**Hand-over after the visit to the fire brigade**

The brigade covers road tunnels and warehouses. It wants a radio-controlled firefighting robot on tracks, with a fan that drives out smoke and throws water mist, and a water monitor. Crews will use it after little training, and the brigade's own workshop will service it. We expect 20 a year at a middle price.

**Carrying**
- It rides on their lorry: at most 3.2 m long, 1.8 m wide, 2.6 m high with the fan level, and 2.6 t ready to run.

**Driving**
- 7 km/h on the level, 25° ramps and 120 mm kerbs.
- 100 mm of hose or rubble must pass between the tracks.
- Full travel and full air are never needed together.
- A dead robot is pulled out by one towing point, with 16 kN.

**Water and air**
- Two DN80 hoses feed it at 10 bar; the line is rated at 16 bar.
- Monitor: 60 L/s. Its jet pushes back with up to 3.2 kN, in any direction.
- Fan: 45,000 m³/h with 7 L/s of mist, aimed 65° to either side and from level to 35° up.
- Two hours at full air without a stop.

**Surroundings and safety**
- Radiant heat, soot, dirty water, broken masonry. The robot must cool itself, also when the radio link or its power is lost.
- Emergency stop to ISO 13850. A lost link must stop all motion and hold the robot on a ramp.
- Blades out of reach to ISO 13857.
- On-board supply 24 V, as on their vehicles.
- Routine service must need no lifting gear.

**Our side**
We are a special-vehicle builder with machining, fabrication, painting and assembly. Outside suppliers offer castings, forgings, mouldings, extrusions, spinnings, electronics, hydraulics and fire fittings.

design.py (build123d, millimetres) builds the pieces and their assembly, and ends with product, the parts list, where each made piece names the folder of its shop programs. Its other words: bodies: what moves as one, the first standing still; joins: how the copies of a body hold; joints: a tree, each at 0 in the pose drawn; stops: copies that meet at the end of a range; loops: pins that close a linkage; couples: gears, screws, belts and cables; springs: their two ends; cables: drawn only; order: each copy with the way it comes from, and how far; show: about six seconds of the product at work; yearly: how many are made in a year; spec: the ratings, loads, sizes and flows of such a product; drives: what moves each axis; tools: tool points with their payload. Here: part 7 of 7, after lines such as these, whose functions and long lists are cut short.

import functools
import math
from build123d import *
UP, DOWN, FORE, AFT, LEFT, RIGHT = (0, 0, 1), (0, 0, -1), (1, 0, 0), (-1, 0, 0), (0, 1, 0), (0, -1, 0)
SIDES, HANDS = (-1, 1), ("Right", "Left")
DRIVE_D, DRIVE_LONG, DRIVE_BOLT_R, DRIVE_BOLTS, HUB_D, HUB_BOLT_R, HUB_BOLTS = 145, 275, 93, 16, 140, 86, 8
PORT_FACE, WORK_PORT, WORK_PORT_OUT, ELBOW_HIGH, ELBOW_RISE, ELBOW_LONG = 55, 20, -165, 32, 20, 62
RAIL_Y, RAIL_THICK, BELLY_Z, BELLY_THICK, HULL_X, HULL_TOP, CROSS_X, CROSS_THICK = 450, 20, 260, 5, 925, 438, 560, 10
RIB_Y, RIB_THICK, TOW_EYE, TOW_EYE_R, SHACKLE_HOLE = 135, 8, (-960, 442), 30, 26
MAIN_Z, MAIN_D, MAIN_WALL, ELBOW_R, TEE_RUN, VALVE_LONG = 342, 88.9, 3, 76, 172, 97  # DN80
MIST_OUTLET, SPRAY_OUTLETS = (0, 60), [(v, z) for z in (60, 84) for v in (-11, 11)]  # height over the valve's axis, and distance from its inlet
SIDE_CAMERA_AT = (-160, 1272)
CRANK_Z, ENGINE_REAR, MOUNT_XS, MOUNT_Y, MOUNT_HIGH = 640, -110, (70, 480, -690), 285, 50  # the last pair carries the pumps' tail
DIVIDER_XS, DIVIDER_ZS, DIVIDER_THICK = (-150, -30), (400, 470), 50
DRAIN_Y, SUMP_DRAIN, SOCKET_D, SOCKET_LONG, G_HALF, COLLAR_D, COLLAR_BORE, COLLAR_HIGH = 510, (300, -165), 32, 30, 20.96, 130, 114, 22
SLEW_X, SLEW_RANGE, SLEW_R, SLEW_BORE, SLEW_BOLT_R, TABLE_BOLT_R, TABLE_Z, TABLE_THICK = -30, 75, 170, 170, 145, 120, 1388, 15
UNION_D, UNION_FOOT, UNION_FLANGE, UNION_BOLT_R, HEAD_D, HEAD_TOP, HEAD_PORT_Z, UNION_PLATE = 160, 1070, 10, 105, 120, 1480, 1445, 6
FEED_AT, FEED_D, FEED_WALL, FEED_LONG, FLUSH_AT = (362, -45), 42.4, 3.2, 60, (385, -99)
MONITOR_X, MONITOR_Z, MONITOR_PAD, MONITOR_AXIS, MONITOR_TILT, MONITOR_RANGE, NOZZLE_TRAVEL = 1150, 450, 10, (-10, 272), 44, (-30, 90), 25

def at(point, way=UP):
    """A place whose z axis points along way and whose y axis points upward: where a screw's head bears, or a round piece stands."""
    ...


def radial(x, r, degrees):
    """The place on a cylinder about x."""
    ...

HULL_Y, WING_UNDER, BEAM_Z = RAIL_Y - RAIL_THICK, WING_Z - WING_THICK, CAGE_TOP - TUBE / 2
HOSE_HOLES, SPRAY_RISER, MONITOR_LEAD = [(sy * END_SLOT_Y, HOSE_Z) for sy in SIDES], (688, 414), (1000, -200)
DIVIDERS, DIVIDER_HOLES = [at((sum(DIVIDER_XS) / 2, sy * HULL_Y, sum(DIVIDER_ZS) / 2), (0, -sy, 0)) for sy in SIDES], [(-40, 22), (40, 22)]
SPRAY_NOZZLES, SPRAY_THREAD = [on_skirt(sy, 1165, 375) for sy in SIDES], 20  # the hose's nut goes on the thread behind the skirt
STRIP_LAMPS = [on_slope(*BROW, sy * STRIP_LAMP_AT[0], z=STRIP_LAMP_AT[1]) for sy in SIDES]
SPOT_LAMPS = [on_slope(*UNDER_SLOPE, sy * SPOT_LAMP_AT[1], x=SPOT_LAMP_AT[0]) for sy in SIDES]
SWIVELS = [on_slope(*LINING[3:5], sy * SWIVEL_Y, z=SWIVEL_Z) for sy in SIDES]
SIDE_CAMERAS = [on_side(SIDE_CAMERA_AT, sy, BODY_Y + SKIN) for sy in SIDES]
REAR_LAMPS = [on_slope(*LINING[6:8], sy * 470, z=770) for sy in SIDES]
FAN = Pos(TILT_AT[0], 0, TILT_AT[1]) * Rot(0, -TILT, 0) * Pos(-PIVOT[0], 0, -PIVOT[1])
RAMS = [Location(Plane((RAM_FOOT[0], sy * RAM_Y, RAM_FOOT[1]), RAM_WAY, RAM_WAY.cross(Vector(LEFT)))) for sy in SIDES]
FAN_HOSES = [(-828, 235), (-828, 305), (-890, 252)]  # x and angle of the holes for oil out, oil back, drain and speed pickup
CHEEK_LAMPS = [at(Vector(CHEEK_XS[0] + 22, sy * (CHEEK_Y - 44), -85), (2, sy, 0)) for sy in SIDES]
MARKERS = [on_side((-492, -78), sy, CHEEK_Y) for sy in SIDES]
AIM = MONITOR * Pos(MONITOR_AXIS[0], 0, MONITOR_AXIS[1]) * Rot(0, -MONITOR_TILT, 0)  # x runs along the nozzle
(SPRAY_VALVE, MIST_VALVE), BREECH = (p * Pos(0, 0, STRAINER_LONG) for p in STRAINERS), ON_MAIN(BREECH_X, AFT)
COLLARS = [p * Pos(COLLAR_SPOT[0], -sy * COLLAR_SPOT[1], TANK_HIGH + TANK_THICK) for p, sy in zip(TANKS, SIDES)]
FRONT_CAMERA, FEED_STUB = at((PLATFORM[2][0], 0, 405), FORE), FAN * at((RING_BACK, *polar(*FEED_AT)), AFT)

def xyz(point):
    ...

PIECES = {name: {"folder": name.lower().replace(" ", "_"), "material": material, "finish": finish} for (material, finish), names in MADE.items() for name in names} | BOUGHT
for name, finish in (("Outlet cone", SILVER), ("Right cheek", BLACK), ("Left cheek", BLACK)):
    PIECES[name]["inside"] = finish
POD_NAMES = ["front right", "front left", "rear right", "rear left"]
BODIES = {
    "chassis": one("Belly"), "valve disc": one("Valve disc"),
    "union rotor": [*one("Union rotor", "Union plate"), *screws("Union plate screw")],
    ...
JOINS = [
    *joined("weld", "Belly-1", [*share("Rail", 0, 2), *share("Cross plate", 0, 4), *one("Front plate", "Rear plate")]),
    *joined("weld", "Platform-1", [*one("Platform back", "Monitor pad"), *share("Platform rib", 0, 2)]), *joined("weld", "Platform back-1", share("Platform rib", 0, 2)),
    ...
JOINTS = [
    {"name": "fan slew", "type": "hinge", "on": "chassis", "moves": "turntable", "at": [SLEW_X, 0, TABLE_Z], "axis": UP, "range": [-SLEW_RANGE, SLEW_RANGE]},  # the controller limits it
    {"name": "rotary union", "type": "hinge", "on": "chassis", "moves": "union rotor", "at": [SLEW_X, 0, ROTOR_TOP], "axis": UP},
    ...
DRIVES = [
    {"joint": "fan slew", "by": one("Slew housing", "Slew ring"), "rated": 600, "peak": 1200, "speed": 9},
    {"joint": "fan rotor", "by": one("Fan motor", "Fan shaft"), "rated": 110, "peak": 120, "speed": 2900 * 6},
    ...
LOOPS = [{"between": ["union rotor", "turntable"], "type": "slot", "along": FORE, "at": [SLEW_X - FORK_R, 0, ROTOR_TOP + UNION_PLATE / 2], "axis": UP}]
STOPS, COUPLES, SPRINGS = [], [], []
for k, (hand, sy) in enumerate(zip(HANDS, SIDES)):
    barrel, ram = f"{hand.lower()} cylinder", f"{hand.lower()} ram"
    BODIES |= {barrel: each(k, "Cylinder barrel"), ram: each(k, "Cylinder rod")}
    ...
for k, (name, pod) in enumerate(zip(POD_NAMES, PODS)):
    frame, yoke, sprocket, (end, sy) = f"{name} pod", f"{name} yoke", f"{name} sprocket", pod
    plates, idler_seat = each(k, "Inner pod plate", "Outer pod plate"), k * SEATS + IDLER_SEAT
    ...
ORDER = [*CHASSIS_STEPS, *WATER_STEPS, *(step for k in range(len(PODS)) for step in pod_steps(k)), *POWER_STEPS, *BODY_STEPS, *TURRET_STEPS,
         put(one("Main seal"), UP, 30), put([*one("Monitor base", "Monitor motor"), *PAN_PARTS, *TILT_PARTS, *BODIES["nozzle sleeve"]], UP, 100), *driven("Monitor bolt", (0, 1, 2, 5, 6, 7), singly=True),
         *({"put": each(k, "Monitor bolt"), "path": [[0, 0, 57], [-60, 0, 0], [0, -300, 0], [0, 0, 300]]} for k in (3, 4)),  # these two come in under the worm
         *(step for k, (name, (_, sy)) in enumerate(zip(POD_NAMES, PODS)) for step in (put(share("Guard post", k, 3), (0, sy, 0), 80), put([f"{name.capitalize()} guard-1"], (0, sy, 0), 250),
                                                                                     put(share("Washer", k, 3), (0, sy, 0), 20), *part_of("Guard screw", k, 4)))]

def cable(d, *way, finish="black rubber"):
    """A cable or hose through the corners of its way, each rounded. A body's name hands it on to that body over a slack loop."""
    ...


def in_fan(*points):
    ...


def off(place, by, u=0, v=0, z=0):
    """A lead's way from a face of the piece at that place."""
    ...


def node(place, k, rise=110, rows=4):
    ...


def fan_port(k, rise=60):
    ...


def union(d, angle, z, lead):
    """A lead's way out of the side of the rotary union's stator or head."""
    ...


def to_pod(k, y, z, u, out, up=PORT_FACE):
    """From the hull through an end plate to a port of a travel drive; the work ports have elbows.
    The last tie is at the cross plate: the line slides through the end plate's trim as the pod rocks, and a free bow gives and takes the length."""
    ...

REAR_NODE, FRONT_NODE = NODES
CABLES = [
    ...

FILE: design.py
    cable(44, MIST_VALVE * Pos(-45, *MIST_OUTLET), (-290, 235, MAIN_Z), (-290, 235, 915), (SLEW_X, 0, 915), (SLEW_X, 0, UNION_FOOT)),  # mist, DN32
    cable(44, "turntable", *union(HEAD_D, 0, HEAD_PORT_Z, 120), "fan", *in_fan(*(radial(x, r, a) for x, r, a in ((-660, 428, -62), (-560, 420, -54), (-400, 378, -46)))), *off(FEED_STUB, 110, z=FEED_LONG)[::-1]),
    cable(10, (-650, 0, 730), (-650, 0, 1180), union(UNION_D, 180, 1180, 1)[0]),  # the fan motor's case drain
    cable(10, "turntable", *union(HEAD_D, 275, 1465, 30), "fan", *in_fan((-975, -150, -445), *(radial(FAN_HOSES[2][0] + 6, r, FAN_HOSES[2][1]) for r in (470, 55)))),
]
for k, (sy, tilt_x) in enumerate(zip(SIDES, (-70, 30))):
    barrel, divider = f"{HANDS[k].lower()} cylinder", DIVIDERS[k] * Pos(0, -15, DIVIDER_THICK)
    to_diffuser, to_nozzle = ([SPRAY_VALVE * Pos(x, *outlet) for x in (45, 314)] for outlet in SPRAY_OUTLETS[k::2])
    over_engine = [(240, -335, 1005), *([(615, -335, 1060), (615, 335, 1060)] if k else [(620, -335, 1005)])]
    to_cheek = [*[(-1010, -400, -372), (-1010, 400, -372)] * k, (-960, sy * 405, -160)]
    pump_x, (hose_x, hose_angle) = ENGINE_REAR - 24 - 191 * k, FAN_HOSES[k]
    CABLES += [
        cable(6, *node(REAR_NODE, 13 - 4 * k, 200), *off(REAR_LAMPS[k], -70)[::-1]),
        cable(6, *node(REAR_NODE, 4 * k, 400), (-450, sy * 480, 960), (SIDE_CAMERA_AT[0], sy * 600, 1160), *off(SIDE_CAMERAS[k], -42)[::-1]),
        cable(5, *node(FRONT_NODE, k, 400), *over_engine, (660, sy * 410, 1015), *off(SPOT_LAMPS[k], 70, 0, 30, -45)),
        cable(5, *node(FRONT_NODE, 4 + k, 380), *over_engine, (660, sy * 410, 1005), *off(STRIP_LAMPS[k], -60)[::-1]),
        cable(5, *node(FRONT_NODE, 8 + k, 420), *over_engine, *off(COLLARS[k] * at((0, 0, COLLAR_HIGH + 14), FORE), 75, z=24)[::-1]),
        cable(6, *node(FRONT_NODE, 6 + 4 * k, 95), (190, -275 - 30 * k, 643), *[(190, -305, 405), (190, 330, 405)] * k, (190, sy * 330 - 55 * (k - 1), 345), (400, sy * 330, 345), *to_pod(k, 330, 345, 0, -245, DRIVE_D / 2)),
        cable(6, *node(REAR_NODE, 6 - k, 110), (-605, -305 + 14 * k, 658), *[(-605, -291, 410), (-700, -200, 410), (-700, 200, 410), (-605, 300, 410)] * k,
              *to_pod(2 + k, 300, 345, 0, -245, DRIVE_D / 2)),
        cable(5, "fan", *in_fan(*fan_port(4 - 2 * k), *to_cheek, (-700, sy * 465, -150), *off(MARKERS[k], -45)[::-1])),
        cable(5, "fan", *in_fan(*fan_port(5 + k, 70), *to_cheek, (-700, sy * 460, -170), (-520, sy * 465, -130), *off(CHEEK_LAMPS[k], -26)[::-1])),
        cable(25, (-590, sy * 35, 770), (-590, sy * 35, 1120), (SLEW_X - 72, sy * 35, 1120)),  # fan pump to union, and on to the fan motor
        cable(25, "turntable", *union(HEAD_D, sy * 45, HEAD_PORT_Z, 30), "fan", *in_fan((hose_x, sy * 160, -455), *(radial(hose_x, r, hose_angle) for r in (555, 48)))),
        cable(16, *to_diffuser, *[(-420, -200, 415), (-200, 170, 415)] * k, (-50, sy * 200, 345), (620, sy * 200, 345), *((SPRAY_RISER[0], sy * y, 290) for y in (200, SPRAY_RISER[1])),
              (SPRAY_RISER[0], sy * SPRAY_RISER[1], 700), *off(SWIVELS[k], -75)[::-1]),  # water to the diffuser
        cable(10, *to_nozzle, *[(-385, -240, 400), (-180, 100, 400), (-140, 215, 345)] * k, (-80, sy * 285, 345), (965, sy * 285, 345), (1060, sy * 185, 345),
              *off(SPRAY_NOZZLES[k], -41, z=-SPRAY_THREAD)[::-1]),
        cable(12, (tilt_x, -490, 665), (tilt_x, -490, 900), (SLEW_X + sy * 55, -160, 1000), *union(UNION_D, 270 + sy * 20, 1130, 85)[::-1]),  # tilt valve to union, and on to each cylinder
        *(cable(12, "turntable", *union(HEAD_D, sy * angle, 1421, lead), (320, sy * out, 1421), (320, sy * out, 1470), barrel, *off(RAMS[k], -20, port, 0, -68)[::-1])
          for angle, lead, out, port in ((105, 195, 305, 58), (85, 170, 280, 94))),
        cable(20, (pump_x - 25, sy * 70, 600), (pump_x - 25, sy * 265, 600), *off(divider, 105)[::-1]),  # travel pump to flow divider, and on to each travel drive
        *(cable(20, *((x, sy * (HULL_Y - DIVIDER_THICK / 2), divider.position.Z) for x in (face, face + end * 90)), (face + end * 290, sy * 365, 370), *to_pod(k + j, 365, 370, -WORK_PORT, WORK_PORT_OUT))
          for j, end, face in ((0, 1, DIVIDER_XS[1]), (2, -1, DIVIDER_XS[0]))),
        *(cable(d, (x, sy * 70, 600), (x, sy * 250, 600), (x, sy * 365, z), *to_pod(k + j, 365, z, u, out))  # their way back, and their case drains
          for d, j, along, z, u, out in ((20, 0, 65, 345, WORK_PORT, WORK_PORT_OUT), (20, 2, 145, 345, WORK_PORT, WORK_PORT_OUT), (10, 0, 95, 322, 0, -132), (10, 2, 115, 322, 0, -132)) for x in [pump_x - along]),
        *(cable(8, (x, -435, 535), (x, -315, 535), (x, -315, 412), *[(x, 300, 412)] * k, (end * 400, sy * 335, 372), *to_pod(k + j, 335, 372, 22, -200, PORT_FACE + 6))  # brake valve to brakes
          for j, end, x in ((0, 1, -14 - 12 * k), (2, -1, -62 + 12 * k))),
    ]

product = {
    "name": "Tracked firefighting robot with mist fan and water monitor",
    "yearly": 20,
    "pieces": PIECES, "bodies": BODIES, "joins": JOINS, "joints": JOINTS, "stops": STOPS, "loops": LOOPS, "couples": COUPLES, "springs": SPRINGS, "drives": DRIVES, "cables": CABLES, "order": ORDER,
    "tools": [{"on": "Nozzle bumper-1", "at": xyz(AIM * Pos(434, 0, 0)), "payload_kg": 2}, {"on": "Mouth ring-1", "at": xyz(FAN), "payload_kg": 12}],  # they carry only the water in nozzle and mist ring; the jet's reaction stands under loads
    "show": [{"move": {f"{name} track": 360 for name in POD_NAMES}, "seconds": 1.5},
             {"move": {"fan slew": 50, "fan tilt": -15, "fan rotor": 1440, "main valve": 90, "monitor pan": 45, "monitor tilt": -30}, "seconds": 1.5},
             {"move": {"fan slew": -50, "fan tilt": 12, "fan rotor": 3600, "monitor pan": -50, "monitor tilt": 15, "nozzle pattern": -NOZZLE_TRAVEL}, "seconds": 2},
             {"move": {"fan slew": 0, "fan tilt": 0, "fan rotor": 5040, "main valve": 0, "monitor pan": 0, "monitor tilt": 0, "nozzle pattern": 0}, "seconds": 1.5}],
    "spec": {"grams": 2300000, "volts": 24,
             "loads": [{"on": "Monitor base-1", "newtons": 3200, "way": AFT, "at": xyz(AIM)}, {"on": "Rail-1", "newtons": 16000, "way": AFT, "at": [TOW_EYE[0], RAIL_THICK / 2 - RAIL_Y, TOW_EYE[1]]},
                       {"in": "Water main-1", "bar": 16}],  # the level jet, a tow at one eye, and the main's rating
             "flows": [{"of": "water", "bar": 10, "in": xyz(BREECH * Pos(100, 0, 240)), "out": xyz(AIM * Pos(370, 0, 25)), "open": {"main valve": 90}, "shut": {"main valve": 0}, "bore": 25}]},  # DN80, narrowing to a ring round the nozzle's stem
}
